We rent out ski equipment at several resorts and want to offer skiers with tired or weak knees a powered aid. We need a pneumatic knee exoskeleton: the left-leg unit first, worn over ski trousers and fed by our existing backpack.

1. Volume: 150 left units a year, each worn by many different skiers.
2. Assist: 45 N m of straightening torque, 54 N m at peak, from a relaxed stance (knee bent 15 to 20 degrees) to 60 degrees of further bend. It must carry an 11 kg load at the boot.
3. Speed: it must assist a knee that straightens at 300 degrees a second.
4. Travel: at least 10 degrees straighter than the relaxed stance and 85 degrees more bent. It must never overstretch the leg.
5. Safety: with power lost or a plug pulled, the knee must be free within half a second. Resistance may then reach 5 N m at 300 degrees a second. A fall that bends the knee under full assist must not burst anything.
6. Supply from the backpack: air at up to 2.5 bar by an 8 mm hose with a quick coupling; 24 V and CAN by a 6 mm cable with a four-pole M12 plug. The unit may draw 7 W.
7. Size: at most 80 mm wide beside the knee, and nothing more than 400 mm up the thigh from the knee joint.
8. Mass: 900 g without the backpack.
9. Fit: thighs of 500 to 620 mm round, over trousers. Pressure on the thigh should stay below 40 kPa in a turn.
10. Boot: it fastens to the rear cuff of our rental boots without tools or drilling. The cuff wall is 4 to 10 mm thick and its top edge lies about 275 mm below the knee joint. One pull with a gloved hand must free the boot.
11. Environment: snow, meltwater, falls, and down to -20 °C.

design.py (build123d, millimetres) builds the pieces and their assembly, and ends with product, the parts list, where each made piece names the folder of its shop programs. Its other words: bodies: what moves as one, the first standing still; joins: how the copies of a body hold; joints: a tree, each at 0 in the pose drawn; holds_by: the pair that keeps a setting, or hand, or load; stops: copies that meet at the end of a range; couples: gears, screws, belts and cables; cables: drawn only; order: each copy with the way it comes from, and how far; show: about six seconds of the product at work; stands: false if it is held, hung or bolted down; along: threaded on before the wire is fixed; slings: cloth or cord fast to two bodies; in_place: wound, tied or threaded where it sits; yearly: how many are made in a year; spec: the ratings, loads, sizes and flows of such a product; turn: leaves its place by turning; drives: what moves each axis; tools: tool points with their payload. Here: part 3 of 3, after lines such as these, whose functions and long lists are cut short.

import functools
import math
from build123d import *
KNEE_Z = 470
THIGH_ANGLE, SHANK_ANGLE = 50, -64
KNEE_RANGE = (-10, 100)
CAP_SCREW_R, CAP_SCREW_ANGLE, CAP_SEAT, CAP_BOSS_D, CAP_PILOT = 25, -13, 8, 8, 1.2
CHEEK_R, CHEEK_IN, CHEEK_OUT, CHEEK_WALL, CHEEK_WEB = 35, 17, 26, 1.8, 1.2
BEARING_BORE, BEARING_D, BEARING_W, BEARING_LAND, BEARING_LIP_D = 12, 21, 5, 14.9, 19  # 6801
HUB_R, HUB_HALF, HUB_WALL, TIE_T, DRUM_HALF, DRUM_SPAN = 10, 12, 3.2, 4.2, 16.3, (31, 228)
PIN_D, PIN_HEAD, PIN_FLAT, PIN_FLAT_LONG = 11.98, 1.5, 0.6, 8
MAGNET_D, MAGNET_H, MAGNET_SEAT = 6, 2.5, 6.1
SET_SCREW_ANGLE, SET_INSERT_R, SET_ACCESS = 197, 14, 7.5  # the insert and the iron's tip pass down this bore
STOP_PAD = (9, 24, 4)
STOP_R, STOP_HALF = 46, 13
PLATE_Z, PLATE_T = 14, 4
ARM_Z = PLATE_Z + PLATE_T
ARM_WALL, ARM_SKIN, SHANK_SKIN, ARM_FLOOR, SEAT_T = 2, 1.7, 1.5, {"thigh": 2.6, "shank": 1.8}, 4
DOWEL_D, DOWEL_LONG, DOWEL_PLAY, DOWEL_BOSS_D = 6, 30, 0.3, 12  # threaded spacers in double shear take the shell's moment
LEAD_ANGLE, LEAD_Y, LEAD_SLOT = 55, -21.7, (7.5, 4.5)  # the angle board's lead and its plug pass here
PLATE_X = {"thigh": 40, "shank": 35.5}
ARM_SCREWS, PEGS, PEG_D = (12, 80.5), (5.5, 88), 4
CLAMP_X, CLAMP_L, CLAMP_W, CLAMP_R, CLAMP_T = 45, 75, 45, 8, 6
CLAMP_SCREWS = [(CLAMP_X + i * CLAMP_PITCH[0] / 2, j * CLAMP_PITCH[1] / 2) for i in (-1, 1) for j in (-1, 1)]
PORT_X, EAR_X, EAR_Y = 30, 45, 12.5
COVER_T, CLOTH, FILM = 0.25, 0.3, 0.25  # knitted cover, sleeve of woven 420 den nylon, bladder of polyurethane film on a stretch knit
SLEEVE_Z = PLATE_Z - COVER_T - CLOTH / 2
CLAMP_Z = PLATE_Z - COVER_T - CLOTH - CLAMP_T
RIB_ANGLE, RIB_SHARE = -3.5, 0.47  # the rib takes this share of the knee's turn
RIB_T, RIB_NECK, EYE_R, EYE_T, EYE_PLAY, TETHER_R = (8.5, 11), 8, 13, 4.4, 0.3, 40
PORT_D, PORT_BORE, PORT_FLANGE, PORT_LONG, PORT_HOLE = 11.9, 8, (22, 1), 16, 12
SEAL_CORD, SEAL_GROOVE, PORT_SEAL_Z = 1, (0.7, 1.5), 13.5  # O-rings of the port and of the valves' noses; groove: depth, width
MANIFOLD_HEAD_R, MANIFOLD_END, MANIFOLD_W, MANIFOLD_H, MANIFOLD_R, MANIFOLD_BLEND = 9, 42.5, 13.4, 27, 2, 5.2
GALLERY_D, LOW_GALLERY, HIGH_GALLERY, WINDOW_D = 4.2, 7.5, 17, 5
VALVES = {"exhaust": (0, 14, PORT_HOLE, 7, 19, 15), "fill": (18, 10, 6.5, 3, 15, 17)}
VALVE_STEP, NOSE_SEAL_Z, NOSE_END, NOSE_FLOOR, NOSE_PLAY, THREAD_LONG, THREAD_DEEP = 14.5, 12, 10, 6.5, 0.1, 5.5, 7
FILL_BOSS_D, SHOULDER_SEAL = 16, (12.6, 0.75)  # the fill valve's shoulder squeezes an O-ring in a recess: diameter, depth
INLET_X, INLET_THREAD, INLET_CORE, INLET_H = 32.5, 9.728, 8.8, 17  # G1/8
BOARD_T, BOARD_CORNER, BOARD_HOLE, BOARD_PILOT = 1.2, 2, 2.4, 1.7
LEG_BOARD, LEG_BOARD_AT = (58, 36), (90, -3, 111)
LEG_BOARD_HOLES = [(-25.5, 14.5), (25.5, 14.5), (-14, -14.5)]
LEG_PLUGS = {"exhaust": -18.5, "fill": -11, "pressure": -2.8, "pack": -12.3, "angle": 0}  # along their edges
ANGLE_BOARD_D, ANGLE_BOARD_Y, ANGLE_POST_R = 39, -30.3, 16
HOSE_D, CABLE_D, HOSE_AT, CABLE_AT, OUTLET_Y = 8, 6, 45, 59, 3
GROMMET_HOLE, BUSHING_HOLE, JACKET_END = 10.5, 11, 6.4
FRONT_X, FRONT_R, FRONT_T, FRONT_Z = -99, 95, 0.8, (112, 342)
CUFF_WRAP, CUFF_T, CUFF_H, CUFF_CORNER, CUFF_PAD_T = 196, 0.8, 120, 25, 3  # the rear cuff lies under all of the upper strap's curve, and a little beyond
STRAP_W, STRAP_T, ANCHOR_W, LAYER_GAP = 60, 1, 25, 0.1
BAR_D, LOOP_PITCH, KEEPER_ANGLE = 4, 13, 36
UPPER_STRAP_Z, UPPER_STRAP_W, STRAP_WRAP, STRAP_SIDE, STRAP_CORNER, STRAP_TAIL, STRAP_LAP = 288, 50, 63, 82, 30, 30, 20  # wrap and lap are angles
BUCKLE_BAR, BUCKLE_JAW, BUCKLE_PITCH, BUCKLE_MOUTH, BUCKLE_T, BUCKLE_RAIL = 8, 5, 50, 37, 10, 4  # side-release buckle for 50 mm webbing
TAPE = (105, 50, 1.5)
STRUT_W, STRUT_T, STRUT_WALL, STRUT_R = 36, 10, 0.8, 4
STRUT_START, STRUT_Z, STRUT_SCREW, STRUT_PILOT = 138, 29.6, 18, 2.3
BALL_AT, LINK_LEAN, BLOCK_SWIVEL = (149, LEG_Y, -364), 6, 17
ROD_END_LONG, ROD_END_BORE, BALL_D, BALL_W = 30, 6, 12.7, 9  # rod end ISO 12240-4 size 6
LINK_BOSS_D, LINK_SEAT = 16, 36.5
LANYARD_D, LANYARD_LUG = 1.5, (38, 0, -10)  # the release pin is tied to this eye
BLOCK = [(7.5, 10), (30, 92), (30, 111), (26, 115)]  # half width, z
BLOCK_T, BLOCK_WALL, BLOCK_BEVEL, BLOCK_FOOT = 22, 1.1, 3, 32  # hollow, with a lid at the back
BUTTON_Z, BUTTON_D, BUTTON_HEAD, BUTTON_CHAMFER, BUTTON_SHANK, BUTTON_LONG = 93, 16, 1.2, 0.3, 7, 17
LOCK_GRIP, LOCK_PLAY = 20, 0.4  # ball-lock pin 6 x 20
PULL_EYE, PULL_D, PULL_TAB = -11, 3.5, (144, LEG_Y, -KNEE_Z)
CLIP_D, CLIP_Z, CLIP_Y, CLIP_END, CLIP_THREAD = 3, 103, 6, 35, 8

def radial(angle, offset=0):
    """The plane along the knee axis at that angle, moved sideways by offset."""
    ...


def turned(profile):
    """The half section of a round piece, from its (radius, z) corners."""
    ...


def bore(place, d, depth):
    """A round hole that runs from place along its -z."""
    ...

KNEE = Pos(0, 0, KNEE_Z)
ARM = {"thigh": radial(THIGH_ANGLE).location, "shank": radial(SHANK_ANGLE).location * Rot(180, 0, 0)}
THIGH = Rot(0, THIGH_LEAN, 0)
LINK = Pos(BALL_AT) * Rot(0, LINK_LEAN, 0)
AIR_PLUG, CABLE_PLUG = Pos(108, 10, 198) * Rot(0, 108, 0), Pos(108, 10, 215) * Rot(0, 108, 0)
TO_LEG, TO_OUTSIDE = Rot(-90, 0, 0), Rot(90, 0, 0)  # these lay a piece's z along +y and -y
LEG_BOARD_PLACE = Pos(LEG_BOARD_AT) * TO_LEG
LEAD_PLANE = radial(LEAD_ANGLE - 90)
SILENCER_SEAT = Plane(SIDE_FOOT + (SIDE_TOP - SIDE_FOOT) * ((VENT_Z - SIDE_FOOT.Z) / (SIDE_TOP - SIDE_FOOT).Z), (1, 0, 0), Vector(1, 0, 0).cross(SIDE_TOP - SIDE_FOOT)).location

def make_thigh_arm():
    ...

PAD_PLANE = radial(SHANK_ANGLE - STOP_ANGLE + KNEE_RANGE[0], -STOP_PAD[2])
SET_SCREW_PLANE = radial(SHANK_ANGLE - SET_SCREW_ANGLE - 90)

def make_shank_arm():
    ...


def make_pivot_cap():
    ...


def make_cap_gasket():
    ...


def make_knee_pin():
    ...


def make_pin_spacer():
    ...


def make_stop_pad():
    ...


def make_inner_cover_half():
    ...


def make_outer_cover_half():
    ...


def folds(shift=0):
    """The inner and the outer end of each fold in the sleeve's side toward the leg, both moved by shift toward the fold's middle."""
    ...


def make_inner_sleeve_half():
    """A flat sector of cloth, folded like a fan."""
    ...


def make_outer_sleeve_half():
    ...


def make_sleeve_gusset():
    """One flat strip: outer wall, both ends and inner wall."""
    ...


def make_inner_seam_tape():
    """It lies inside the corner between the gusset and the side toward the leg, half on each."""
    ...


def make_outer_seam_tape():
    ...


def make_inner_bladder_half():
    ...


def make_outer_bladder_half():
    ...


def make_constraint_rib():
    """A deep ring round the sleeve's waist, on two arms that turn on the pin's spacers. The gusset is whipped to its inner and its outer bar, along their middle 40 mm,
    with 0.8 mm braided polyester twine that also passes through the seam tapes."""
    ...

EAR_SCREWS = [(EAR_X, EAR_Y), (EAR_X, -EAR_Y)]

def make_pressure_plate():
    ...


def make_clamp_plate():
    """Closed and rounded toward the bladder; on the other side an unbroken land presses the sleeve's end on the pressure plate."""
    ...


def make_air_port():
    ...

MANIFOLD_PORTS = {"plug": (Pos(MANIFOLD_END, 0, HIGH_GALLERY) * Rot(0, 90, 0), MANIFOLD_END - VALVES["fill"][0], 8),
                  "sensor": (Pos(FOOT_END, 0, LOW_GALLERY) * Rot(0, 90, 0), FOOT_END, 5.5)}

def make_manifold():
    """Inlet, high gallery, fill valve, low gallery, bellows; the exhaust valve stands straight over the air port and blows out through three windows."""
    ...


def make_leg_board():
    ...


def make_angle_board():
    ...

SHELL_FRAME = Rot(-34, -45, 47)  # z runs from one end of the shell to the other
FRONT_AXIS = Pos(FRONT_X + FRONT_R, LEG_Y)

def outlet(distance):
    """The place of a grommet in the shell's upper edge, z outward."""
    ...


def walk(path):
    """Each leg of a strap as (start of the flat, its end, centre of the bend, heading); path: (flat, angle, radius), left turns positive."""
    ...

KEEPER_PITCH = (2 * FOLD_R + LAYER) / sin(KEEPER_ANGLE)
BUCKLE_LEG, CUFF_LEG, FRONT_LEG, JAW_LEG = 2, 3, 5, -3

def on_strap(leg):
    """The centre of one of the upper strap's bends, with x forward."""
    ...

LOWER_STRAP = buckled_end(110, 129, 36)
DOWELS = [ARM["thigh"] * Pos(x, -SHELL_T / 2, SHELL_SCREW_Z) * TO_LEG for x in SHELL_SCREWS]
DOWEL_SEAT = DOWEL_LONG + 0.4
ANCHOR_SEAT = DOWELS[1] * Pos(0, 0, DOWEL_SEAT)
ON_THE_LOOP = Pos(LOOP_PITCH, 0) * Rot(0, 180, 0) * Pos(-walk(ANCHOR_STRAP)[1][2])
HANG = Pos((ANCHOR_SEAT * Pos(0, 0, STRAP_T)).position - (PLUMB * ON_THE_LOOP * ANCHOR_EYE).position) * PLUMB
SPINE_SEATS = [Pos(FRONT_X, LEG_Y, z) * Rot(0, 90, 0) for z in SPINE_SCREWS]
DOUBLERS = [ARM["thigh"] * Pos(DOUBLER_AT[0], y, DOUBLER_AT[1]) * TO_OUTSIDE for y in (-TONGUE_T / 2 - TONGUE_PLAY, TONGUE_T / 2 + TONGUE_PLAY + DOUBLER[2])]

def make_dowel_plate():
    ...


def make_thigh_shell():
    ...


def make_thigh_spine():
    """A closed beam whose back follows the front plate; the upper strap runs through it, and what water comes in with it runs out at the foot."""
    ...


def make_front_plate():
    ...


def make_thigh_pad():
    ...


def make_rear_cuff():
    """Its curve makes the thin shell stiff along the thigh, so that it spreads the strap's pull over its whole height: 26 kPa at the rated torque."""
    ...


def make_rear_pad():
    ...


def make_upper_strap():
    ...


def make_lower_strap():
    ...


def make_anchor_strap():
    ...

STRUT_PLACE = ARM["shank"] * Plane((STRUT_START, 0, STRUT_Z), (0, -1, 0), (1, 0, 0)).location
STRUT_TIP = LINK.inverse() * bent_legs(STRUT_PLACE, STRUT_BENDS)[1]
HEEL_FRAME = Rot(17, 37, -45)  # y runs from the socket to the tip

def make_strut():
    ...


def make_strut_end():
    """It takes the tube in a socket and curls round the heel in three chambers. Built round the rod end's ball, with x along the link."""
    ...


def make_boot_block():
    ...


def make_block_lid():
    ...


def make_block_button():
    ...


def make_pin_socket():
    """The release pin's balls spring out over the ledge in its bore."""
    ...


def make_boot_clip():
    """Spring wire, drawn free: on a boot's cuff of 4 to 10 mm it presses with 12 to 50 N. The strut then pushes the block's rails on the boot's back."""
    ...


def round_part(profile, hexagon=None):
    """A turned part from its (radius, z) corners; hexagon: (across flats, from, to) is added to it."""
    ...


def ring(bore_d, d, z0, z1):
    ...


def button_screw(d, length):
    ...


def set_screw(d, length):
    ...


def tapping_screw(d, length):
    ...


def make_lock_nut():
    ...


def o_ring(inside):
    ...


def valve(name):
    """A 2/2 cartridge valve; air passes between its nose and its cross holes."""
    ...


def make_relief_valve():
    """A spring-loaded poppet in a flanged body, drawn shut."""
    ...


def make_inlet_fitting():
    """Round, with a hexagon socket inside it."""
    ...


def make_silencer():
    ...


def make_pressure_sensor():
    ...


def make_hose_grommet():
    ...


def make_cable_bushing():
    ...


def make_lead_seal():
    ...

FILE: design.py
def make_strap_tape():
    with BuildPart() as tape:
        Box(TAPE[0], TAPE[2], TAPE[1], align=(Align.MIN, Align.MAX, Align.CENTER))
    return tape.part


def make_air_plug():
    return round_part([(HOSE_D / 2, 0), (6.5, 0), (6.5, 20), (4.8, 20), (4.8, 26), (3.9, 26.5), (3.9, 28.5), (4.8, 29), (4.8, 31), (3.9, 32), (3.9, 37), (2.5, 37), (2.5, 14), (HOSE_D / 2, 14)], (14, 14, 20))


def make_cable_plug():
    return round_part([(CABLE_D / 2, 0), (4.2, 0), (5.5, 12), (6.8, 14), (6.8, 27), (7.3, 27), (7.3, 35), (6, 35), (6, 43), (4, 43), (4, 35), (0, 35), (0, 12), (CABLE_D / 2, 12)])


def make_strap_loop():
    with BuildPart() as loop:
        with BuildSketch(Plane.XZ):
            with Locations((LOOP_PITCH / 2, 0)):
                RectangleRounded(LOOP_PITCH + BAR_D, STRAP_W + 1 + 2 * BAR_D, BAR_D + 0.4)
                RectangleRounded(LOOP_PITCH - BAR_D, STRAP_W + 1, 0.4, mode=Mode.SUBTRACT)
        extrude(amount=BAR_D / 2, both=True)
        fillet(loop.faces().filter_by(Axis.Y).edges(), BAR_D / 2 - 0.05)
    return loop.part


BUCKLE_HALF = UPPER_STRAP_W / 2 + 0.5 + BUCKLE_RAIL


def buckle_frame(start, end, bars):
    """Two rails from start to end, and the bars between them: (centre, diameter)."""
    with BuildPart() as frame:
        with BuildSketch(Plane.XY.offset(BUCKLE_HALF)):
            with Locations(((start + end) / 2, 0)):
                RectangleRounded(end - start, BUCKLE_T, 3)
        extrude(amount=-BUCKLE_RAIL)
        mirror(about=Plane.XY)
        for centre, d in bars:
            with Locations(centre):
                Cylinder(d / 2, 2 * BUCKLE_HALF - 1)
    return frame.part


def make_buckle_socket():
    with BuildPart() as socket:
        add(buckle_frame(-BUCKLE_T / 2, 13, [((0, 0), BUCKLE_BAR)]))
        with BuildSketch(Plane.YZ.offset(8)):
            Rectangle(BUCKLE_T, 2 * BUCKLE_HALF)
            Rectangle(BUCKLE_T - 2.6, 2 * BUCKLE_HALF - 6, mode=Mode.SUBTRACT)
        extrude(amount=BUCKLE_MOUTH - 8)
        with Locations([(21, 0, side * BUCKLE_HALF) for side in (1, -1)]):
            Box(14, BUCKLE_T, 16, mode=Mode.SUBTRACT)
    return socket.part


def make_buckle_plug():
    """Its two prongs catch in the socket's side windows."""
    jaw, edge = (on_strap(BUCKLE_LEG).inverse() * on_strap(JAW_LEG)).position, BUCKLE_HALF - 3.2
    with BuildPart() as plug:
        add(buckle_frame(BUCKLE_MOUTH + 0.2, jaw.X + 4, [((BUCKLE_PITCH, 0), BUCKLE_BAR), (jaw, BUCKLE_JAW)]))
        with BuildSketch(Plane.XZ):
            Polygon((BUCKLE_MOUTH + 4, 0), (BUCKLE_MOUTH + 4, edge), (27.9, edge), (27.9, edge + 3), (22, edge + 3), (15, edge - 1), (15, edge - 3), (BUCKLE_MOUTH + 0.2, edge - 3),
                    (BUCKLE_MOUTH + 0.2, 1.5), (15, 1.5), (15, 0), align=None)
            mirror(about=Plane.XZ)
        extrude(amount=BUCKLE_T / 2 - 1.5, both=True)
    return plug.part


def make_strap_keeper():
    with BuildPart() as keeper:
        with BuildSketch(Plane.XY.offset(STRAP_W / 2 + 1)):
            SlotCenterToCenter(2 * KEEPER_PITCH, BAR_D + 3)
        extrude(amount=5)
        fillet(keeper.faces().sort_by(Axis.Z)[-1].edges(), 2)
        mirror(about=Plane.XY)
        with BuildSketch():
            with GridLocations(KEEPER_PITCH, 0, 3, 1):
                Circle(BAR_D / 2)
        extrude(amount=STRAP_W / 2 + 1, both=True)
    return keeper.part


def make_rod_end_housing():
    with BuildPart() as housing:
        Cylinder(10, 6.6)
        with BuildSketch(Plane.YZ.offset(8)):
            RectangleRounded(10, 6.4, 3)
        with BuildSketch(Plane.YZ.offset(15)):
            RectangleRounded(10, 10, 4.9)
        loft()
        add([bore(Pos(ROD_END_LONG, 0, 0) * Rot(0, 90, 0), d, length) for d, length in ((10.2, ROD_END_LONG - 15), (13, 5))])
        add(bore(Pos(ROD_END_LONG, 0, 0) * Rot(0, 90, 0), 6, 12), mode=Mode.SUBTRACT)
        Sphere(BALL_D / 2 + 0.02, mode=Mode.SUBTRACT)
    return housing.part


def make_rod_end_ball():
    with BuildPart() as ball:
        Sphere(BALL_D / 2)
        Box(BALL_D + 1, BALL_D + 1, BALL_W, mode=Mode.INTERSECT)
        Hole(ROD_END_BORE / 2)
    return ball.part


def make_release_pin():
    """A ball-lock pin: a pull on its loop lets the two balls fall in and draws it out of socket and rod end."""
    r, head = ROD_END_BORE / 2 - 0.03, -BALL_W / 2
    with BuildPart() as pin:
        revolve(turned([(0, head + LOCK_GRIP + 6), (r - 1, head + LOCK_GRIP + 6), (r, head + LOCK_GRIP + 4.5), (r, head), (4.3, head), (4.3, head - 2.5), (r, head - 3.5),
                        (r, PULL_EYE - 2.5), (r - 1, PULL_EYE - 4), (0, PULL_EYE - 4)]), Axis.Z)
        with Locations([(side * (r - 1), 0, head + LOCK_GRIP + 1) for side in (1, -1)]):
            Sphere(1.5)
        with Locations((0, 0, PULL_EYE)):
            Cylinder(PULL_D / 2 + 0.1, 4 * r, rotation=(90, 0, 0), mode=Mode.SUBTRACT)
    return pin.part


def make_pull_tab():
    return round_part([(PULL_D, 12), (PULL_D + 0.8, 12), (5.5, 2), (4.5, 0), (PULL_D, 0)])


if __name__ == "__main__":
    upper, lower, thigh, link, hang = (KNEE * place for place in (ARM["thigh"], ARM["shank"], THIGH, LINK, HANG))
    plates = [KNEE * ARM[arm] * Pos(PLATE_X[arm], 0, 0) for arm in ARM]
    manifold = plates[0] * Pos(PORT_X, 0, ARM_Z)
    port, relief = (plate * Pos(PORT_X, 0, CLAMP_Z - FILM) for plate in plates)
    sides = (upper * TO_OUTSIDE, upper * TO_LEG)
    caps = [upper * Rot(0, THIGH_ANGLE - CAP_SCREW_ANGLE, 0) * turn * Pos(0, 0, CHEEK_OUT) for turn in (TO_OUTSIDE, TO_LEG)]
    cap_screws = [cap * Pos(x, 0, 0) for cap in caps for x in (CAP_SCREW_R, -CAP_SCREW_R)]
    pin = KNEE * Rot(0, -SET_SCREW_ANGLE, 0) * Pos(0, -CHEEK_OUT, 0) * TO_LEG
    angle_board = upper * Rot(0, -LEAD_ANGLE - 90, 0) * Pos(0, ANGLE_BOARD_Y - BOARD_T, 0) * TO_LEG
    leg_board = upper * LEG_BOARD_PLACE
    dowels = [KNEE * place for place in DOWELS]
    front = thigh * FRONT_AXIS * Pos(0, 0, FRONT_Z[0])
    belt = thigh * FRONT_AXIS * Pos(0, 0, UPPER_STRAP_Z) * Rot(0, 180, 0) * on_strap(FRONT_LEG).inverse()
    rear = belt * on_strap(CUFF_LEG) * Pos(0, 0, -CUFF_H / 2)
    hanging = hang * Pos(-walk(LOWER_STRAP)[3][2])
    eye = KNEE * ANCHOR_SEAT * Pos(0, 0, STRAP_T)
    block = link * Rot(0, 0, BLOCK_SWIVEL)

    cap, gasket, spacer = make_pivot_cap(), make_cap_gasket(), make_pin_spacer()
    pressure_plate, clamp_plate, dowel_plate = make_pressure_plate(), make_clamp_plate(), make_dowel_plate()
    inner_ring, outer_ring = ring(BEARING_BORE, BEARING_LAND, 0, BEARING_W), ring(BEARING_LAND + 0.3, BEARING_D, 0, BEARING_W)
    m3x8, m3x14, m4x8, board_screw, lock_nut = button_screw(3, 8), button_screw(3, 14), button_screw(4, 8), tapping_screw(2.2, 6.5), make_lock_nut()
    m3_insert, m4_insert, dowel = ring(3, 4, -4, 0), ring(4, 5, -6, 0), ring(4, DOWEL_D, 0, DOWEL_LONG)

    assembly = Compound(children=[
        upper * make_thigh_arm(),  # Thigh arm-1
        lower * make_shank_arm(),  # Shank arm-1
        *[place * cap for place in caps],  # Pivot cap
        *[place * gasket for place in caps],  # Cap gasket
        *[place * Pos(0, 0, CAP_SEAT) * m3x14 for place in cap_screws],  # Cap screw
        *[place * Pos(0, 0, -CAP_PILOT) * m3_insert for place in cap_screws],  # Cap insert
        *[side * Pos(0, 0, CHEEK_OUT - BEARING_W) * outer_ring for side in sides],  # Bearing outer ring
        *[side * Pos(0, 0, CHEEK_OUT - BEARING_W) * inner_ring for side in sides],  # Bearing inner ring
        *[side * Pos(0, 0, HUB_HALF) * spacer for side in sides],  # Pin spacer
        pin * make_knee_pin(),  # Knee pin-1
        pin * Pos(0, 0, -PIN_HEAD) * round_part([(0, 0), (MAGNET_D / 2, 0), (MAGNET_D / 2, MAGNET_H), (0, MAGNET_H)]),  # Magnet-1
        pin * Pos(0, 0, 2 * CHEEK_OUT) * ring(5.3, 15, 0, 1.2),  # Pin washer-1
        pin * Pos(0, 0, 2 * CHEEK_OUT + 1.2) * button_screw(5, 10),  # Pin screw-1
        lower * SET_SCREW_PLANE.location * Pos(0, 0, SET_INSERT_R) * m4_insert,  # Hub insert-1
        lower * SET_SCREW_PLANE.location * Pos(0, 0, PIN_D / 2 - PIN_FLAT + 8) * set_screw(4, 8),  # Hub set screw-1
        lower * PAD_PLANE.location * Pos(STOP_R - STOP_PAD[0] / 2 - 0.5, 0, 0) * make_stop_pad(),  # Stop pad-1
        KNEE * radial(RIB_ANGLE).location * make_constraint_rib(),  # Constraint rib-1
        KNEE * make_inner_bladder_half(),  # Inner bladder half-1
        KNEE * make_outer_bladder_half(),  # Outer bladder half-1
        KNEE * make_inner_sleeve_half(),  # Inner sleeve half-1
        KNEE * make_outer_sleeve_half(),  # Outer sleeve half-1
        KNEE * make_sleeve_gusset(),  # Sleeve gusset-1
        KNEE * make_inner_seam_tape(),  # Inner seam tape-1
        KNEE * make_outer_seam_tape(),  # Outer seam tape-1
        KNEE * make_inner_cover_half(),  # Inner cover half-1
        KNEE * make_outer_cover_half(),  # Outer cover half-1
        *[plate * Pos(0, 0, PLATE_Z) * pressure_plate for plate in plates],  # Pressure plate
        *[plate * Pos(0, 0, CLAMP_Z) * clamp_plate for plate in plates],  # Clamp plate
        *[plate * Pos(x, y, CLAMP_Z + CLAMP_T - CLOTH) * m3_insert for plate in plates for x, y in CLAMP_SCREWS],  # Clamp insert
        *[plate * Pos(x, y, ARM_Z) * m3x8 for plate in plates for x, y in CLAMP_SCREWS],  # Clamp screw
        *[plate * Pos(x, 0, ARM_Z + SEAT_T) * m3x8 for plate in plates for x in ARM_SCREWS],  # Arm screw
        port * make_air_port(),  # Air port-1
        *[place * o_ring(PORT_D - 2 * SEAL_GROOVE[0]) for place in (port * Pos(0, 0, PORT_SEAL_Z), manifold * Pos(0, 0, NOSE_SEAL_Z))],  # Large O-ring
        manifold * Pos(VALVES["fill"][0], 0, NOSE_SEAL_Z) * o_ring(VALVES["fill"][2] - NOSE_PLAY - 2 * SEAL_GROOVE[0]),  # Small O-ring-1
        manifold * Pos(VALVES["fill"][0], 0, MANIFOLD_H - SHOULDER_SEAL[1] / 2) * o_ring(VALVES["fill"][1]),  # Shoulder O-ring-1
        relief * make_relief_valve(),  # Relief valve-1
        manifold * make_manifold(),  # Manifold-1
        *[plates[0] * Pos(x, y, ARM_Z + SEAT_T) * m3x8 for x, y in EAR_SCREWS],  # Manifold screw
        manifold * Pos(VALVES["fill"][0], 0, MANIFOLD_H) * valve("fill"),  # Fill valve-1
        manifold * Pos(0, 0, MANIFOLD_H) * valve("exhaust"),  # Exhaust valve-1
        manifold * Pos(INLET_X, 0, MANIFOLD_H) * make_inlet_fitting(),  # Inlet fitting-1
        upper * SILENCER_SEAT * make_silencer(),  # Silencer-1
        manifold * MANIFOLD_PORTS["sensor"][0] * make_pressure_sensor(),  # Pressure sensor-1
        manifold * MANIFOLD_PORTS["plug"][0] * set_screw(5, 5),  # Gallery plug-1
        leg_board * make_leg_board(),  # Leg board-1
        angle_board * make_angle_board(),  # Angle board-1
        *[leg_board * Pos(x, y, BOARD_T) * board_screw for x, y in LEG_BOARD_HOLES],  # Board screw
        *[angle_board * Pos(x, 0, 0) * Rot(180, 0, 0) * board_screw for x in (ANGLE_POST_R, -ANGLE_POST_R)],  # Board screw
        thigh * SHELL_FRAME * make_thigh_shell(),  # Thigh shell-1
        thigh * make_thigh_spine(),  # Thigh spine-1
        *[KNEE * place * dowel_plate for place in DOUBLERS],  # Dowel plate
        *[place * Pos(0, 0, (DOWEL_SEAT - DOWEL_LONG) / 2) * dowel for place in dowels],  # Shell dowel
        *[place * Rot(180, 0, 0) * m4x8 for place in dowels],  # Shell screw
        dowels[0] * Pos(0, 0, DOWEL_SEAT) * m4x8,  # Shell screw-3
        *[thigh * seat * m4_insert for seat in SPINE_SEATS],  # Insert
        thigh * outlet(HOSE_AT) * make_hose_grommet(),  # Hose grommet-1
        thigh * outlet(CABLE_AT) * make_cable_bushing(),  # Cable bushing-1
        upper * LEAD_PLANE.location * Pos(0, LEAD_Y, CHEEK_R - CHEEK_WALL) * make_lead_seal(),  # Lead seal-1
        KNEE * AIR_PLUG * make_air_plug(),  # Air plug-1
        KNEE * CABLE_PLUG * make_cable_plug(),  # Cable plug-1
        front * make_front_plate(),  # Front plate-1
        front * make_thigh_pad(),  # Thigh pad-1
        *[thigh * seat * Pos(0, 0, FRONT_T + 0.05) * m4x8 for seat in SPINE_SEATS],  # Plate screw
        belt * make_upper_strap(),  # Upper strap-1
        rear * make_rear_cuff(),  # Rear cuff-1
        rear * make_rear_pad(),  # Rear pad-1
        hanging * make_lower_strap(),  # Lower strap-1
        hanging * Pos(0, -STRAP_T / 2) * make_strap_tape(),  # Strap tape-1
        hang * ON_THE_LOOP * make_anchor_strap(),  # Anchor strap-1
        belt * on_strap(BUCKLE_LEG) * make_buckle_socket(),  # Buckle socket-1
        belt * on_strap(BUCKLE_LEG) * make_buckle_plug(),  # Buckle plug-1
        hang * make_strap_loop(),  # Strap loop-1
        hanging * Pos(walk(LOWER_STRAP)[1][2]) * make_strap_keeper(),  # Strap keeper-1
        eye * ring(4.3, 12, 0, 1),  # Strap washer-1
        eye * Pos(0, 0, 1) * m4x8,  # Strap screw-1
        KNEE * STRUT_PLACE * make_strut(),  # Strut-1
        KNEE * STRUT_PLACE * Pos(STRUT_T / 2 + 2.5, 0, STRUT_SCREW) * Rot(0, 90, 0) * tapping_screw(2.9, 9.5),  # Strut screw-1
        link * HEEL_FRAME * make_strut_end(),  # Strut end-1
        link * make_rod_end_housing(),  # Rod end housing-1
        link * make_rod_end_ball(),  # Rod end ball-1
        link * Pos(LINK_SEAT, 0, 0) * Rot(0, 90, 0) * button_screw(6, 16),  # Link screw-1
        block * make_boot_block(),  # Boot block-1
        block * Pos(0, BLOCK_T / 2 - BLOCK_WALL, 0) * make_block_lid(),  # Block lid-1
        block * Pos(0, (BUTTON_HEAD - BLOCK_T) / 2, BUTTON_Z) * TO_LEG * make_block_button(),  # Block button-1
        block * Pos(0, BLOCK_T / 2, BUTTON_Z) * TO_LEG * button_screw(4, 12),  # Button screw-1
        block * make_pin_socket(),  # Pin socket-1
        block * make_release_pin(),  # Release pin-1
        KNEE * Pos(PULL_TAB) * make_pull_tab(),  # Pull tab-1
        block * make_boot_clip(),  # Boot clip-1
        *[block * Pos(BLOCK[1][0], y, CLIP_Z) * Rot(0, 90, 0) * lock_nut for y in (-CLIP_Y, CLIP_Y)],  # Clip nut
    ])


# ================================================================ the product
def spot(place, point=(0, 0, 0)):
    return [round(v, 2) for v in (KNEE * place * Pos(point)).position]


def way(place, direction=(0, 0, 1)):
    return [round(v, 4) for v in ((place * Pos(direction)).position - place.position).normalized()]


def run(body, place, *points):
    """Points of a cable, each (point, direction) in the frame place."""
    return [[body, spot(place, point), way(place, direction)] for point, direction in points]


def loom(colours, d, sideways, *points):
    """Wires side by side, in the thigh arm's frame; sideways: the way across them at each of the points."""
    shift = [(k - (len(colours) - 1) / 2) * d for k in range(len(colours))]
    return [{"d": d, "finish": f"{colour} plastic", "through": run("thigh", UPPER, *[(Vector(p) + Vector(side).normalized() * s, heading) for (p, heading), side in zip(points, sideways)])}
            for colour, s in zip(colours, shift)]


def on_lead(x, y, z):
    return Vector(x, y, z).rotate(Axis.Y, -LEAD_ANGLE)


def copies(name, first, last=None):
    return [f"{name}-{k}" for k in range(first, (last or first) + 1)]


def put(names, place=None, direction=(0, 0, 1), travel=30):
    names = [names] if isinstance(names, str) else names
    return {"put": names, "from": way(place, direction), "travel": travel} if place is not None else {"put": names}


def by_way(name, place, *moves):
    """A step whose way out is several straight moves in the frame place."""
    return {"put": [name], "path": [[round(v * Vector(move).length, 2) for v in way(place, move)] for move in moves]}


def made(name, material, finish, **more):
    return {name: {"folder": name.lower().replace(" ", "_"), "material": material, "finish": finish, **more}}


def thread(d, pitch, start, end, male=True):
    return {"male": male, "d": d, "pitch": pitch, "from": list(start), "to": list(end)}


UPPER, LOWER, WORLD, COUPLING = ARM["thigh"], ARM["shank"], Location(), LINK * Rot(0, 0, BLOCK_SWIVEL)
MANIFOLD = UPPER * Pos(PLATE_X["thigh"] + PORT_X, 0, ARM_Z)
KNEE_AXIS = {"type": "hinge", "on": "thigh", "at": [0, 0, KNEE_Z], "axis": [0, -1, 0]}
BLACK, GREY, CLOTH_BLACK = "#1c1c1e plastic", "#3a4043 plastic", "#17181c fabric"
BLADDER, SLEEVES, COVERS = ([f"{side} {layer} half-1" for side in ("Inner", "Outer")] for layer in ("bladder", "sleeve", "cover"))
GUSSET, TAPES = "Sleeve gusset-1", ["Inner seam tape-1", "Outer seam tape-1"]
PLUG_Y = LEG_BOARD_AT[1] + BOARD_T + 2
PLUG_Z = LEG_BOARD_AT[2] - LEG_BOARD[1] / 2

product = {
    "name": "Pneumatic knee exoskeleton for skiers, left leg unit",
    "yearly": 150,
    "pieces": {
        **made("Thigh arm", "PA12", BLACK), **made("Shank arm", "PA12", BLACK), **made("Pivot cap", "PA12", BLACK), **made("Thigh shell", "PA12", GREY),
        **made("Thigh spine", "PA12", GREY), **made("Constraint rib", "PA12", BLACK), **made("Cap gasket", "foam", "black foam"),
        **made("Knee pin", "aluminium 7075-T6", "anodised aluminium"), **made("Pin spacer", "acetal (POM)", "white plastic"), **made("Stop pad", "rubber", "black rubber"),
        **made("Inner bladder half", "fabric", "#c9b98a fabric"), **made("Outer bladder half", "fabric", "#c9b98a fabric"),
        **made("Inner sleeve half", "fabric", "#55585e fabric"), **made("Outer sleeve half", "fabric", "#55585e fabric"), **made("Sleeve gusset", "fabric", "#55585e fabric"),
        **made("Inner cover half", "fabric", CLOTH_BLACK), **made("Outer cover half", "fabric", CLOTH_BLACK),
        **made("Pressure plate", "aluminium 6061-T6", "aluminium"), **made("Clamp plate", "PA12", BLACK),
        **made("Air port", "aluminium 6061-T6", "aluminium"), **made("Manifold", "aluminium 6061-T6", "aluminium"),
        **made("Leg board", "FR4", "green"), **made("Angle board", "FR4", "green"),
        **made("Front plate", "PC", BLACK), **made("Thigh pad", "foam", "black foam"), **made("Rear cuff", "PC", BLACK), **made("Rear pad", "foam", "black foam"),
        **made("Upper strap", "fabric", CLOTH_BLACK), **made("Lower strap", "fabric", CLOTH_BLACK), **made("Anchor strap", "fabric", CLOTH_BLACK),
        **made("Strut", "aluminium 6061-T6", "#141416 paint"), **made("Strut end", "PA12", BLACK),
        **made("Boot block", "PA12", BLACK), **made("Block lid", "PA12", BLACK), **made("Block button", "aluminium 6061-T6", "anodised aluminium"),
        **made("Pin socket", "aluminium 7075-T6", "black anodised aluminium"), **made("Boot clip", "stainless spring steel 301", "stainless steel"),
        **made("Dowel plate", "aluminium 6061-T6", "aluminium"),
        "Bearing outer ring": {"bought": "BEARING 6801"}, "Bearing inner ring": {"bought": "BEARING 6801"},
        "Magnet": {"bought": "diametric magnet 6 x 2.5", "material": "steel", "finish": "nickel", "grams": 0.5},
        "Cap screw": {"bought": "ISO7380 M3x14", "finish": "stainless steel"}, "Cap insert": {"bought": "INSERT M3x4"}, "Insert": {"bought": "INSERT M4x6"},
        "Hub insert": {"bought": "INSERT M4x6"}, "Clamp insert": {"bought": "INSERT M3x4"},
        "Pin screw": {"bought": "ISO7380 M5x10"}, "Pin washer": {"bought": "washer ISO 7093 M5", "material": "stainless steel 304", "grams": 1.4},
        "Hub set screw": {"bought": "ISO4026 M4x8"}, "Gallery plug": {"bought": "ISO4026 M5x5"},
        "Clamp screw": {"bought": "ISO7380 M3x8"}, "Arm screw": {"bought": "ISO7380 M3x8"}, "Manifold screw": {"bought": "ISO7380 M3x8"},
        "Board screw": {"bought": "TAPPING 2.2x6.5"}, "Strut screw": {"bought": "TAPPING 2.9x9.5"},
        "Shell screw": {"bought": "ISO7380 M4x8", "finish": "stainless steel"}, "Plate screw": {"bought": "ISO7380 M4x8"}, "Strap screw": {"bought": "ISO7380 M4x8"},
        "Shell dowel": {"bought": "round threaded spacer M4, 6 x 30", "material": "aluminium 6061-T6", "finish": "aluminium", "grams": 1.5,
                        "threads": [thread(4, 0.7, (0, 0, 0), (0, 0, DOWEL_LONG), False)]},
        **{f"{side} seam tape": {"bought": "woven nylon binding tape, 20 mm", "material": "fabric", "finish": "#55585e fabric", "grams": 2.1} for side in ("Inner", "Outer")},
        "Strap tape": {"bought": "self-gripping hook-and-loop tape, 50 mm", "material": "fabric", "finish": "#0f1012 fabric", "grams": 2.1},
        "Strap washer": {"bought": "washer ISO 7093 M4", "material": "stainless steel 304", "grams": 0.8},
        "Link screw": {"bought": "ISO7380 M6x16"}, "Button screw": {"bought": "ISO7380 M4x12"}, "Clip nut": {"bought": "ISO10511 M3"},
        "Strap loop": {"bought": "loop for 60 mm webbing", "material": "acetal (POM)", "finish": BLACK, "grams": 2.8},
        "Strap keeper": {"bought": "three-bar slide clip for 60 mm webbing", "material": "acetal (POM)", "finish": BLACK, "grams": 5.8},
        **{f"Buckle {half}": {"bought": "side-release buckle with ladder lock for 50 mm webbing", "material": "acetal (POM)", "finish": BLACK, "grams": 12} for half in ("socket", "plug")},
        "Large O-ring": {"bought": "ORING 10.5x1"}, "Small O-ring": {"bought": "ORING 5x1"}, "Shoulder O-ring": {"bought": "ORING 10x1"},
        "Fill valve": {"bought": "2/2 cartridge solenoid valve M10 x 1, seat 3 mm, normally closed, 24 V 2.5 W", "material": "stainless steel 430", "finish": "stainless steel", "grams": 22,
                       "threads": [thread(VALVES["fill"][1], 1, (0, 0, 0), (0, 0, -THREAD_LONG))]},
        "Exhaust valve": {"bought": "2/2 cartridge solenoid valve M14 x 1, balanced seat 7 mm, normally open, 24 V 4 W", "material": "stainless steel 430", "finish": "stainless steel",
                          "grams": 32, "threads": [thread(VALVES["exhaust"][1], 1, (0, 0, 0), (0, 0, -THREAD_LONG))]},
        "Relief valve": {"bought": "flanged relief valve for inflatables, seat 8 mm, opens at 135 kPa", "material": "aluminium 6061-T6", "finish": "anodised aluminium", "grams": 5},
        "Inlet fitting": {"bought": "polymer push-in fitting G1/8 for 8 mm hose, hexagon socket, with captive O-ring", "material": "acetal (POM)", "finish": BLACK, "grams": 4,
                          "threads": [thread(INLET_THREAD, 0.907, (0, 0, 0), (0, 0, -THREAD_LONG))]},
        "Silencer": {"bought": "open-cell filter foam, 3 mm", "material": "foam", "finish": "black foam", "grams": 0.1},
        "Pressure sensor": {"bought": "pressure transducer M5 with captive O-ring, 0 to 4 bar, 3.3 V ratiometric", "material": "stainless steel 304", "finish": "stainless steel", "grams": 5,
                            "threads": [thread(5, 0.8, (0, 0, 0), (0, 0, -4))]},
        "Hose grommet": {"bought": "rubber grommet 8 x 10.5", "material": "rubber EPDM", "finish": "black rubber", "grams": 0.4},
        "Cable bushing": {"bought": "strain relief bushing for 6 mm cable, hole 11, panel to 2.5", "material": "PA6", "finish": BLACK, "grams": 0.7},
        "Lead seal": {"bought": "polyurethane sealant", "material": "rubber", "finish": "black rubber", "grams": 0.2},
        "Air plug": {"bought": "quick-coupling plug for 8 mm hose", "material": "acetal (POM)", "finish": BLACK, "grams": 4},
        "Cable plug": {"bought": "M12 plug, 4 pins, IP67", "material": "PA6", "finish": BLACK, "grams": 10},
        "Rod end housing": {"bought": "polymer rod end, size 6, M6", "material": "PA6-GF30", "finish": BLACK, "grams": 4,
                            "threads": [thread(6, 1, (ROD_END_LONG, 0, 0), (ROD_END_LONG - 12, 0, 0), False)]},
        "Rod end ball": {"bought": "polymer rod end, size 6, M6", "material": "acetal (POM)", "finish": "#d8d4c0 plastic", "grams": 1},
        "Release pin": {"bought": "ball-lock pin 6 x 20, pull to release", "material": "stainless steel 304", "finish": "stainless steel", "grams": 8},
        "Pull tab": {"bought": "cord end for two 3.5 mm cords", "material": "acetal (POM)", "finish": "#c8141c plastic", "grams": 0.6},
    },
    "bodies": {
        "thigh": [],
        "shank": ["Shank arm-1", "Knee pin-1", "Magnet-1", "Pin washer-1", "Pin screw-1", "Hub insert-1", "Hub set screw-1", "Stop pad-1",
                  *copies("Bearing inner ring", 1, 2), *copies("Pin spacer", 1, 2), "Pressure plate-2", "Clamp plate-2", "Relief valve-1",
                  *copies("Clamp insert", 5, 8), *copies("Clamp screw", 5, 8), *copies("Arm screw", 3, 4), "Strut-1", "Strut screw-1", "Strut end-1", "Rod end housing-1", "Link screw-1"],
        "rib": ["Constraint rib-1", *BLADDER, *SLEEVES, GUSSET, *TAPES, *COVERS],  # only the bellows' waist moves with the rib; its ends go with the plates
        "boot block": ["Rod end ball-1", "Boot block-1", "Block lid-1", "Block button-1", "Button screw-1", "Pin socket-1", "Release pin-1", "Pull tab-1", "Boot clip-1", *copies("Clip nut", 1, 2)],
    },
    # Screws in metal have a locking patch; the fittings seal on their own O-rings. Both boards are lacquered against damp.
    "joins": [
        # inserts are melted into the nylon, not pressed in cold
        *[[part, "Thigh arm-1", "press"] for part in copies("Cap insert", 1, 4)],
        *[[part, f"Clamp plate-{k // 4 + 1}", "press"] for k, part in enumerate(copies("Clamp insert", 1, 8))],
        *[[bearing, "Thigh arm-1", "glue"] for bearing in copies("Bearing outer ring", 1, 2)],
        ["Gallery plug-1", "Manifold-1", "glue"],  # thread sealant
        *[[insert, "Thigh spine-1", "press"] for insert in copies("Insert", 1, 3)], ["Thigh spine-1", "Thigh shell-1", "glue"], ["Lead seal-1", "Thigh arm-1", "glue"],
        *[[plate, "Thigh shell-1", "glue"] for plate in copies("Dowel plate", 1, 2)],
        ["Hub insert-1", "Shank arm-1", "press"], ["Magnet-1", "Knee pin-1", "glue"], ["Stop pad-1", "Shank arm-1", "glue"], ["Strut-1", "Shank arm-1", "glue"], ["Strut end-1", "Strut-1", "glue"],
        ["Pin socket-1", "Boot block-1", "glue"], ["Thigh pad-1", "Front plate-1", "glue"], ["Rear pad-1", "Rear cuff-1", "glue"],
        [*BLADDER, "weld"],  # by radio frequency, flange on flange
        *[[tape, panel, "sew"] for tape, side in zip(TAPES, SLEEVES) for panel in (side, GUSSET)], *[[side, GUSSET, "sew"] for side in SLEEVES], [*COVERS, "sew"],
        ["Air port-1", "Clamp plate-1", "glue"], ["Relief valve-1", "Clamp plate-2", "glue"],
        *[[BLADDER[0], flange, "glue"] for flange in ("Air port-1", "Relief valve-1")],
        # the glue only tacks sleeve and cover in place: the clamp screws squeeze both between the plates
        *[[GUSSET, plate, "glue"] for plate in copies("Clamp plate", 1, 2)],
        *[[half, plate, "glue"] for half in COVERS for plate in copies("Pressure plate", 1, 2)],
        [GUSSET, "Constraint rib-1", "sew"],
        ["Lower strap-1", "Strap keeper-1", "clamp"],  # the webbing is woven through the bars, and its own pull jams it
        ["Upper strap-1", "Thigh spine-1", "linked"], ["Upper strap-1", "Buckle plug-1", "linked"],
        ["Upper strap-1", "Rear cuff-1", "sew"],  # a bar tack at each end; the strap slides through the spine until the cuff lies behind the thigh
        ["Upper strap-1", "Buckle socket-1", "sew"], ["Anchor strap-1", "Strap loop-1", "sew"],  # each is sewn to itself round the bar, and swings on it
        ["Strap tape-1", "Lower strap-1", "sew"],  # in use this end goes through the front plate's slot and is folded back on its tape; it only keeps the cuff in place
        ["Hose grommet-1", "Thigh shell-1", "snap"], ["Cable bushing-1", "Thigh shell-1", "snap"],
        ["Release pin-1", "Pin socket-1", "snap"],  # its balls are locked out until the loop is pulled
    ],
    "joints": [
        {"name": "knee", "moves": "shank", "range": list(KNEE_RANGE), **KNEE_AXIS},  # beyond its range it is free, until the folded bellows cushions it near 120
        {"name": "rib", "moves": "rib", **KNEE_AXIS},
        {"name": "boot", "type": "ball", "on": "shank", "moves": "boot block", "at": spot(LINK), "axis": way(LINK), "range": {"tilt": [-15, 15], "lean": [-15, 15], "turn": [-25, 25]}, "holds_by": "load"},  # the boot holds it
    ],
    "stops": [{"joint": "knee", "at": KNEE_RANGE[0], "between": ["Stop pad-1", "Thigh arm-1"]}],
    # The tether is elastic and shortens as the knee bends: it and the sleeve keep the rib near the middle, at no fixed ratio
    "couples": [{"follows": "rib", "drive": "knee", "ratio": RIB_SHARE, "cable": True}],
    "slings": [[half, "thigh", "shank"] for half in (*BLADDER, *SLEEVES, GUSSET, *TAPES, *COVERS)],
    # Blown up, the bellows sweeps 0.38 to 0.46 litre a radian between knee angles of 0 and 60: at 125 kPa, 47 to 57 N m. The controller sets the pressure for the torque that it wants,
    # and lets it off over the last 10 degrees, where the pleats still have cloth to spare. The relief valve opens at 135 kPa and by 150 passes the 2.2 litres a second of a knee
    # that is bent at 300 degrees a second, whatever the other valves do. At that speed the open exhaust leaves 10 kPa, or 4 N m; it vents the full bellows in 0.2 s.
    # From the backpack's 2.5 bar the fill valve gives 300 degrees a second up to half the rated torque, and 200 at all of it.
    # The bellows only straightens the knee. "by" names the plates at its two ends
    "drives": [{"joint": "knee", "by": ["Pressure plate-1", "Pressure plate-2"], "rated": 45, "peak": 54, "speed": 300}],
    "tools": [{"on": "Boot block-1", "at": spot(LINK), "payload_kg": 11}],  # the knee's share of the skier's weight, as a load at the boot
    # 24 V, 0.24 A at most: from the backpack's battery, by the M12 plug and the pack cable (with CAN), to J1 and the fuse of the leg board.
    # 3.3 V, 60 mA: from the leg board's step-down converter, for its controller, inertial unit and CAN driver, and for both sensors.
    # Fill valve (24 V, 0.1 A, shut without current): Q1, J2, its lead. Exhaust valve (24 V, 0.17 A, open without current): Q2, J3, its lead.
    # Q1 and Q2 never pull in together, and each then halves its valve's current.
    # Pressure sensor: J4, its lead, an analogue input. Knee angle: the angle board over the pin's magnet, its lead, J5, I2C.
    # Stop: the backpack's off button, or a pulled plug, takes the 24 V away; the fill valve shuts and the bellows vents.
    "cables": [
        {"d": HOSE_D, "finish": "black rubber", "through": [
            *run("thigh", MANIFOLD, ((INLET_X, 0, MANIFOLD_H + INLET_H), (0, 0, 1)), ((INLET_X, 1.5, 66), (0, 0.12, 1)), ((INLET_X + 8, 4.2, 85), (1, 0.05, 1))),
            *run("thigh", THIGH * outlet(HOSE_AT), ((0, 0, -4), (0, 0, 1)), ((0, 0, 3), (0, 0, 1))),
            *run("thigh", WORLD, ((55, 9, 202), (1, 0.05, 0.16))), *run("thigh", AIR_PLUG, ((0, 0, 0), (0, 0, 1)))]},
        {"d": CABLE_D, "finish": "black rubber", "through": [
            *run("thigh", THIGH * outlet(CABLE_AT), ((0, 0, -JACKET_END), (0, 0, 1)), ((0, 0, 3), (0, 0, 1))),
            *run("thigh", WORLD, ((58, 9, 218), (1, 0.04, 0.2))), *run("thigh", CABLE_PLUG, ((0, 0, 0), (0, 0, 1)))]},
        # the cable's four cores lie in a loop that lets the shell come off the board: red 24 V, black ground, white CAN high, blue CAN low
        *loom(("blue", "white", "black", "red"), 1.1, [(0, 0, 1), (-1, 0, 0), (0, 0, -1), (1, 0, 0), (0, 0, 1), (0, 0, 1)],
              ((LEG_BOARD_AT[0] + LEG_BOARD[0] / 2, PLUG_Y, LEG_BOARD_AT[2] - LEG_PLUGS["pack"]), (1, 0, 0)), ((125, -3.5, 131), (0, -0.3, 1)), ((110, -5, 144), (-1, 0, 0)),
              ((93, 1, 139), (0, 1, -0.8)), ((108, 5.5, 129), (1, 0, -0.3)), ((UPPER.inverse() * THIGH * outlet(CABLE_AT) * Pos(0, 0, -JACKET_END)).position, (1, 0, 0))),
        *[wire for plug, (x, *_, high) in VALVES.items()
          for wire in loom(("black", "red"), 1.2, [(1, 0, 0)] * 2, ((PLATE_X["thigh"] + PORT_X + x, 0, ARM_Z + MANIFOLD_H + high), (0, 0, 1)),
                           ((LEG_BOARD_AT[0] + LEG_PLUGS[plug], PLUG_Y, PLUG_Z), (0, 0, 1)))],
        *loom(("white", "black", "red"), 1, [(0, 0, 1), (0, 0, 1), (1, 0, 1.5), (1, 0, 0.2), (1, 0, 0)], ((112, 0, ARM_Z + LOW_GALLERY), (1, 0, 0)), ((116.5, -8, 29), (-0.3, -1, 0.5)),
              ((104, -12, 42), (-1, 0.1, 1)), ((94.6, -5.2, 64), (-0.1, 0.2, 1)), ((LEG_BOARD_AT[0] + LEG_PLUGS["pressure"], PLUG_Y, PLUG_Z), (0, 0, 1))),
        # the angle lead makes half a turn in the tongue, so that each core meets the same signal on both boards: red 3.3 V, black ground, yellow SCL, blue SDA
        *loom(("blue", "yellow", "black", "red"), 0.8, [on_lead(0, 0, 1)] * 3 + [(-1, 0, 1), (-1, 0, 0), (0, 1, 0), (1, 0, 0), (0, 0, -1)],
              (on_lead(ANGLE_BOARD_D / 2 - 1.8, ANGLE_BOARD_Y + 1.6, 0), on_lead(1, 0, 0)), (on_lead(CHEEK_R - 4, LEAD_Y, 0), on_lead(1, 0, 0)), (on_lead(CHEEK_R + 6, LEAD_Y, 0), on_lead(1, 0.1, 0)),
              ((43, -8, 47), (1, 0.8, 0.9)), ((52, 0, 65), (0, 0, 1)), ((52, 0, 82), (0, 0, 1)), ((52, 0, 100), (0, 0, 1)),
              ((LEG_BOARD_AT[0] - LEG_BOARD[0] / 2, PLUG_Y, LEG_BOARD_AT[2] - LEG_PLUGS["angle"]), (1, 0, 0))),
        # the elastic tether that keeps the rib between the plates: sewn to both ends of the sleeve, knotted on each side of the rib
        {"d": 1.5, "finish": "black rubber", "through": [
            *run("thigh", UPPER, ((folds()[0][0].dot(Plane(UPPER).x_dir) - 1, 0, SLEEVE_Z - 0.8), (-0.6, 0, -1))),
            *run("rib", radial(RIB_ANGLE).location, ((TETHER_R, 0, 0), (0, 0, -1))),
            *run("shank", LOWER, ((folds()[-1][0].dot(Plane(LOWER).x_dir) - 1, 0, SLEEVE_Z - 0.8), (0, 0, 1)))]},
        # the release pin's lanyard
        {"d": LANYARD_D, "finish": "black plastic", "through": [
            *run("boot block", COUPLING, ((3, 0, PULL_EYE + 2), (1, 0, -0.5)), ((15, -4, PULL_EYE - 20), (1, -0.2, -0.6))),
            *run("shank", LINK * Pos(LANYARD_LUG), ((-3, -10, -12), (0.5, -0.2, 1)), ((0, -1.5, 0), (0, 1, 0)), ((0, 1.5, 0), (0, 1, 0)))]},
        # the release pin's pull loop
        {"d": PULL_D, "finish": "#c8141c plastic", "through": [
            *run("boot block", Pos(PULL_TAB), ((-PULL_D / 2, 0, 4), (0, 0, 1)), ((-PULL_D / 2, 0, 14), (0, 0, 1))),
            *run("boot block", COUPLING, ((0, -10, PULL_EYE - 14), (0, 0, 1)), ((0, 0, PULL_EYE), (0, 1, 0)), ((0, 10, PULL_EYE - 14), (0, 0, -1))),
            *run("boot block", Pos(PULL_TAB), ((PULL_D / 2, 0, 14), (0, 0, -1)), ((PULL_D / 2, 0, 4), (0, 0, -1)))]},
    ],
    "order": [
        # The sleeve is sewn empty and inside out, all but its mouth, and the rib is laced on. Clamp plates and the folded bladder go in by the mouth,
        # whose lips stand out and are then sewn together from outside, so that no needle comes near the bladder.
        put(GUSSET), *[put(name, WORLD, (0, side, 0), 45) for side, *names in zip((1, -1), TAPES, SLEEVES) for name in names],
        {"put": ["Constraint rib-1"], "along": GUSSET},
        {"group": "bladder", "steps": [
            put(BLADDER[0]), by_way("Air port-1", UPPER, (0, 0, -18), (0, -60, 0)), by_way("Relief valve-1", LOWER, (0, 0, -28), (0, -60, 0)), put(BLADDER[1], WORLD, (0, -1, 0))]},
        *[{"group": f"clamp {k}", "steps": [put(f"Clamp plate-{k}"), put(copies("Clamp insert", 4 * k - 3, 4 * k), arm)]} for k, arm in ((1, UPPER), (2, LOWER))],
        put("@bladder", UPPER, travel=60), put("@clamp 1", UPPER), put("@clamp 2", LOWER),
        put(COVERS[0], WORLD, (0, 1, 0), 50), put(COVERS[1], WORLD, (0, -1, 0), 50),
        put("Pressure plate-1", UPPER), put(copies("Clamp screw", 1, 4), UPPER), put("Pressure plate-2", LOWER), put(copies("Clamp screw", 5, 8), LOWER),
        put("Large O-ring-1", UPPER),
        {"group": "exhaust", "steps": [put("Exhaust valve-1"), put("Large O-ring-2", UPPER, (0, 0, -1))]},
        {"group": "fill", "steps": [put("Fill valve-1"), put("Shoulder O-ring-1", UPPER, (0, 0, -1)), put("Small O-ring-1", UPPER, (0, 0, -1))]},
        {"group": "valve block", "steps": [
            put("Manifold-1"), put(["Gallery plug-1", "Pressure sensor-1"], UPPER, (1, 0, 0)), put("Inlet fitting-1", UPPER), put("@exhaust", UPPER), put("@fill", UPPER)]},
        put("@valve block", UPPER), put(copies("Manifold screw", 1, 2), UPPER, travel=60),
        {"group": "shank", "steps": [
            put("Shank arm-1"), put("Hub insert-1", LOWER * SET_SCREW_PLANE.location, travel=50), put("Stop pad-1", LOWER * PAD_PLANE.location, travel=10),
            put("Strut-1", LOWER, (1, 0, 0), 45), put("Strut screw-1", LOWER, (0, -1, 0)),
            put("Strut end-1", LINK * STRUT_TIP, travel=40), put(["Rod end housing-1", "Rod end ball-1"], LINK, (-1, 0, 0)), put("Link screw-1", LINK, (1, 0, 0), 50)]},
        put("@shank", LOWER, travel=90), put(copies("Arm screw", 3, 4), LOWER, travel=60),

        {"group": "fork", "steps": [
            put("Thigh arm-1"), put(copies("Cap insert", 1, 2), WORLD, (0, -1, 0)), put(copies("Cap insert", 3, 4), WORLD, (0, 1, 0))]},
        put("@fork", UPPER, travel=110), put(copies("Arm screw", 1, 2), UPPER, travel=90),
        put("Pin spacer-1", WORLD, (0, -1, 0)), put("Pin spacer-2", WORLD, (0, 1, 0)),
        put(["Bearing outer ring-1", "Bearing inner ring-1"], WORLD, (0, -1, 0)), put(["Bearing outer ring-2", "Bearing inner ring-2"], WORLD, (0, 1, 0)),
        put("Knee pin-1", WORLD, (0, -1, 0), 70), put("Pin washer-1", WORLD, (0, 1, 0)), put("Pin screw-1", WORLD, (0, 1, 0)), put("Hub set screw-1", LOWER * SET_SCREW_PLANE.location, travel=50),
        put("Magnet-1", WORLD, (0, -1, 0)), put("Angle board-1", WORLD, (0, -1, 0)), put(copies("Board screw", 4, 5), WORLD, (0, -1, 0)),
        put("Leg board-1", WORLD, (0, 1, 0)), put(copies("Board screw", 1, 3), WORLD, (0, 1, 0)),
        {"put": ["Lead seal-1"], "in_place": "poured"},  # from a cartridge, round the threaded lead
        put("Cap gasket-1", WORLD, (0, -1, 0)), put("Cap gasket-2", WORLD, (0, 1, 0)),
        put("Pivot cap-1", WORLD, (0, -1, 0)), put(copies("Cap screw", 1, 2), WORLD, (0, -1, 0)), put("Pivot cap-2", WORLD, (0, 1, 0)), put(copies("Cap screw", 3, 4), WORLD, (0, 1, 0)),
        {"group": "cuff", "steps": [
            put("Thigh shell-1"), *[by_way(f"Dowel plate-{k}", UPPER, (0, side * 6, 0), (0, 0, -30)) for k, side in ((1, 1), (2, -1))],
            put("Thigh spine-1", THIGH, (0, 1, 0)), put(copies("Insert", 1, 3), THIGH, (1, 0, 0)),
            put("Front plate-1", THIGH, (1, 0, 0), 60), put(copies("Plate screw", 1, 3), THIGH, (1, 0, 0)), put("Thigh pad-1", THIGH, (1, 0, 0), 60)]},
        # The hose is in its fitting since before the thigh arm came on. Hose and cable, still without their plugs, are led out through the shell's open holes, and the cable is
        # plugged into J1, before the shell slides over the board; grommet and bushing then follow along them.
        put("@cuff", UPPER, travel=80), put(copies("Shell dowel", 1, 2), WORLD, (0, -1, 0), 40), put(copies("Shell screw", 1, 2), WORLD, (0, -1, 0)), put("Shell screw-3", WORLD, (0, 1, 0)),
        put("Hose grommet-1", THIGH * outlet(HOSE_AT)), put("Cable bushing-1", THIGH * outlet(CABLE_AT)),
        {"put": ["Upper strap-1"], "in_place": "threaded"},
        *[put(name, THIGH, (-1, 0, 0)) for name in ("Rear cuff-1", "Rear pad-1")],  # they are sewn and glued on before the strap's free end is threaded
        {"put": ["Buckle socket-1", "Buckle plug-1"], "along": "Upper strap-1"},
        put("Anchor strap-1", ANCHOR_SEAT), put("Strap washer-1", ANCHOR_SEAT), put("Strap screw-1", ANCHOR_SEAT),
        {"put": ["Strap loop-1"], "along": "Anchor strap-1"},  # it is sewn in before the strap is screwed on
        {"put": ["Lower strap-1"], "in_place": "threaded"}, {"put": ["Strap keeper-1"], "along": "Lower strap-1"}, put("Strap tape-1", WORLD, (0, -1, 0), 5),
        put("Air plug-1", AIR_PLUG), put("Cable plug-1", CABLE_PLUG),
        put("Silencer-1", UPPER * SILENCER_SEAT, (0, 0, -1), 10),  # the foam is squeezed in by an end window and drawn under the grille's bars
        {"group": "boot coupling", "steps": [
            put("Boot block-1"), put("Pin socket-1", COUPLING, (0, 0, -1)), put("Boot clip-1", COUPLING, (-1, 0, 0), 80), put(copies("Clip nut", 1, 2), COUPLING, (1, 0, 0)),
            put("Block button-1", COUPLING, (0, -1, 0)), put("Block lid-1", COUPLING, (0, 1, 0)), put("Button screw-1", COUPLING, (0, 1, 0))]},
        put("@boot coupling", COUPLING), put("Release pin-1", COUPLING, (0, 0, -1), 35), put("Pull tab-1", WORLD, (1, 0, 0)),
    ],
    "show": [{"move": {"knee": 55, "boot.tilt": 10}, "seconds": 1.6}, {"move": {"knee": 5, "boot.tilt": -5}, "seconds": 1.2},
             {"move": {"knee": 60, "boot.tilt": 12, "boot.turn": 15}, "seconds": 1.6}, {"move": {"knee": 0, "boot.tilt": 0, "boot.turn": 0}, "seconds": 1.6}],
    "stands": False,  # it is strapped to the wearer's thigh and clipped to the boot
    "spec": {
        "grams": 900, "volts": 24, "watts": 7,
        "loads": [{"joint": "knee", "newton_metres": 45}, {"in": "Manifold-1", "bar": 2.5}],  # 124 N at the boot, 540 N on the upper strap, 910 N on the front dowel
        "flows": [{"of": "air", "bar": 1.25, "in": spot(MANIFOLD, (INLET_X, 0, MANIFOLD_H + INLET_H - 3)), "out": spot(radial(17).location, (85, 0, 0)), "bore": 3}],
    },
}
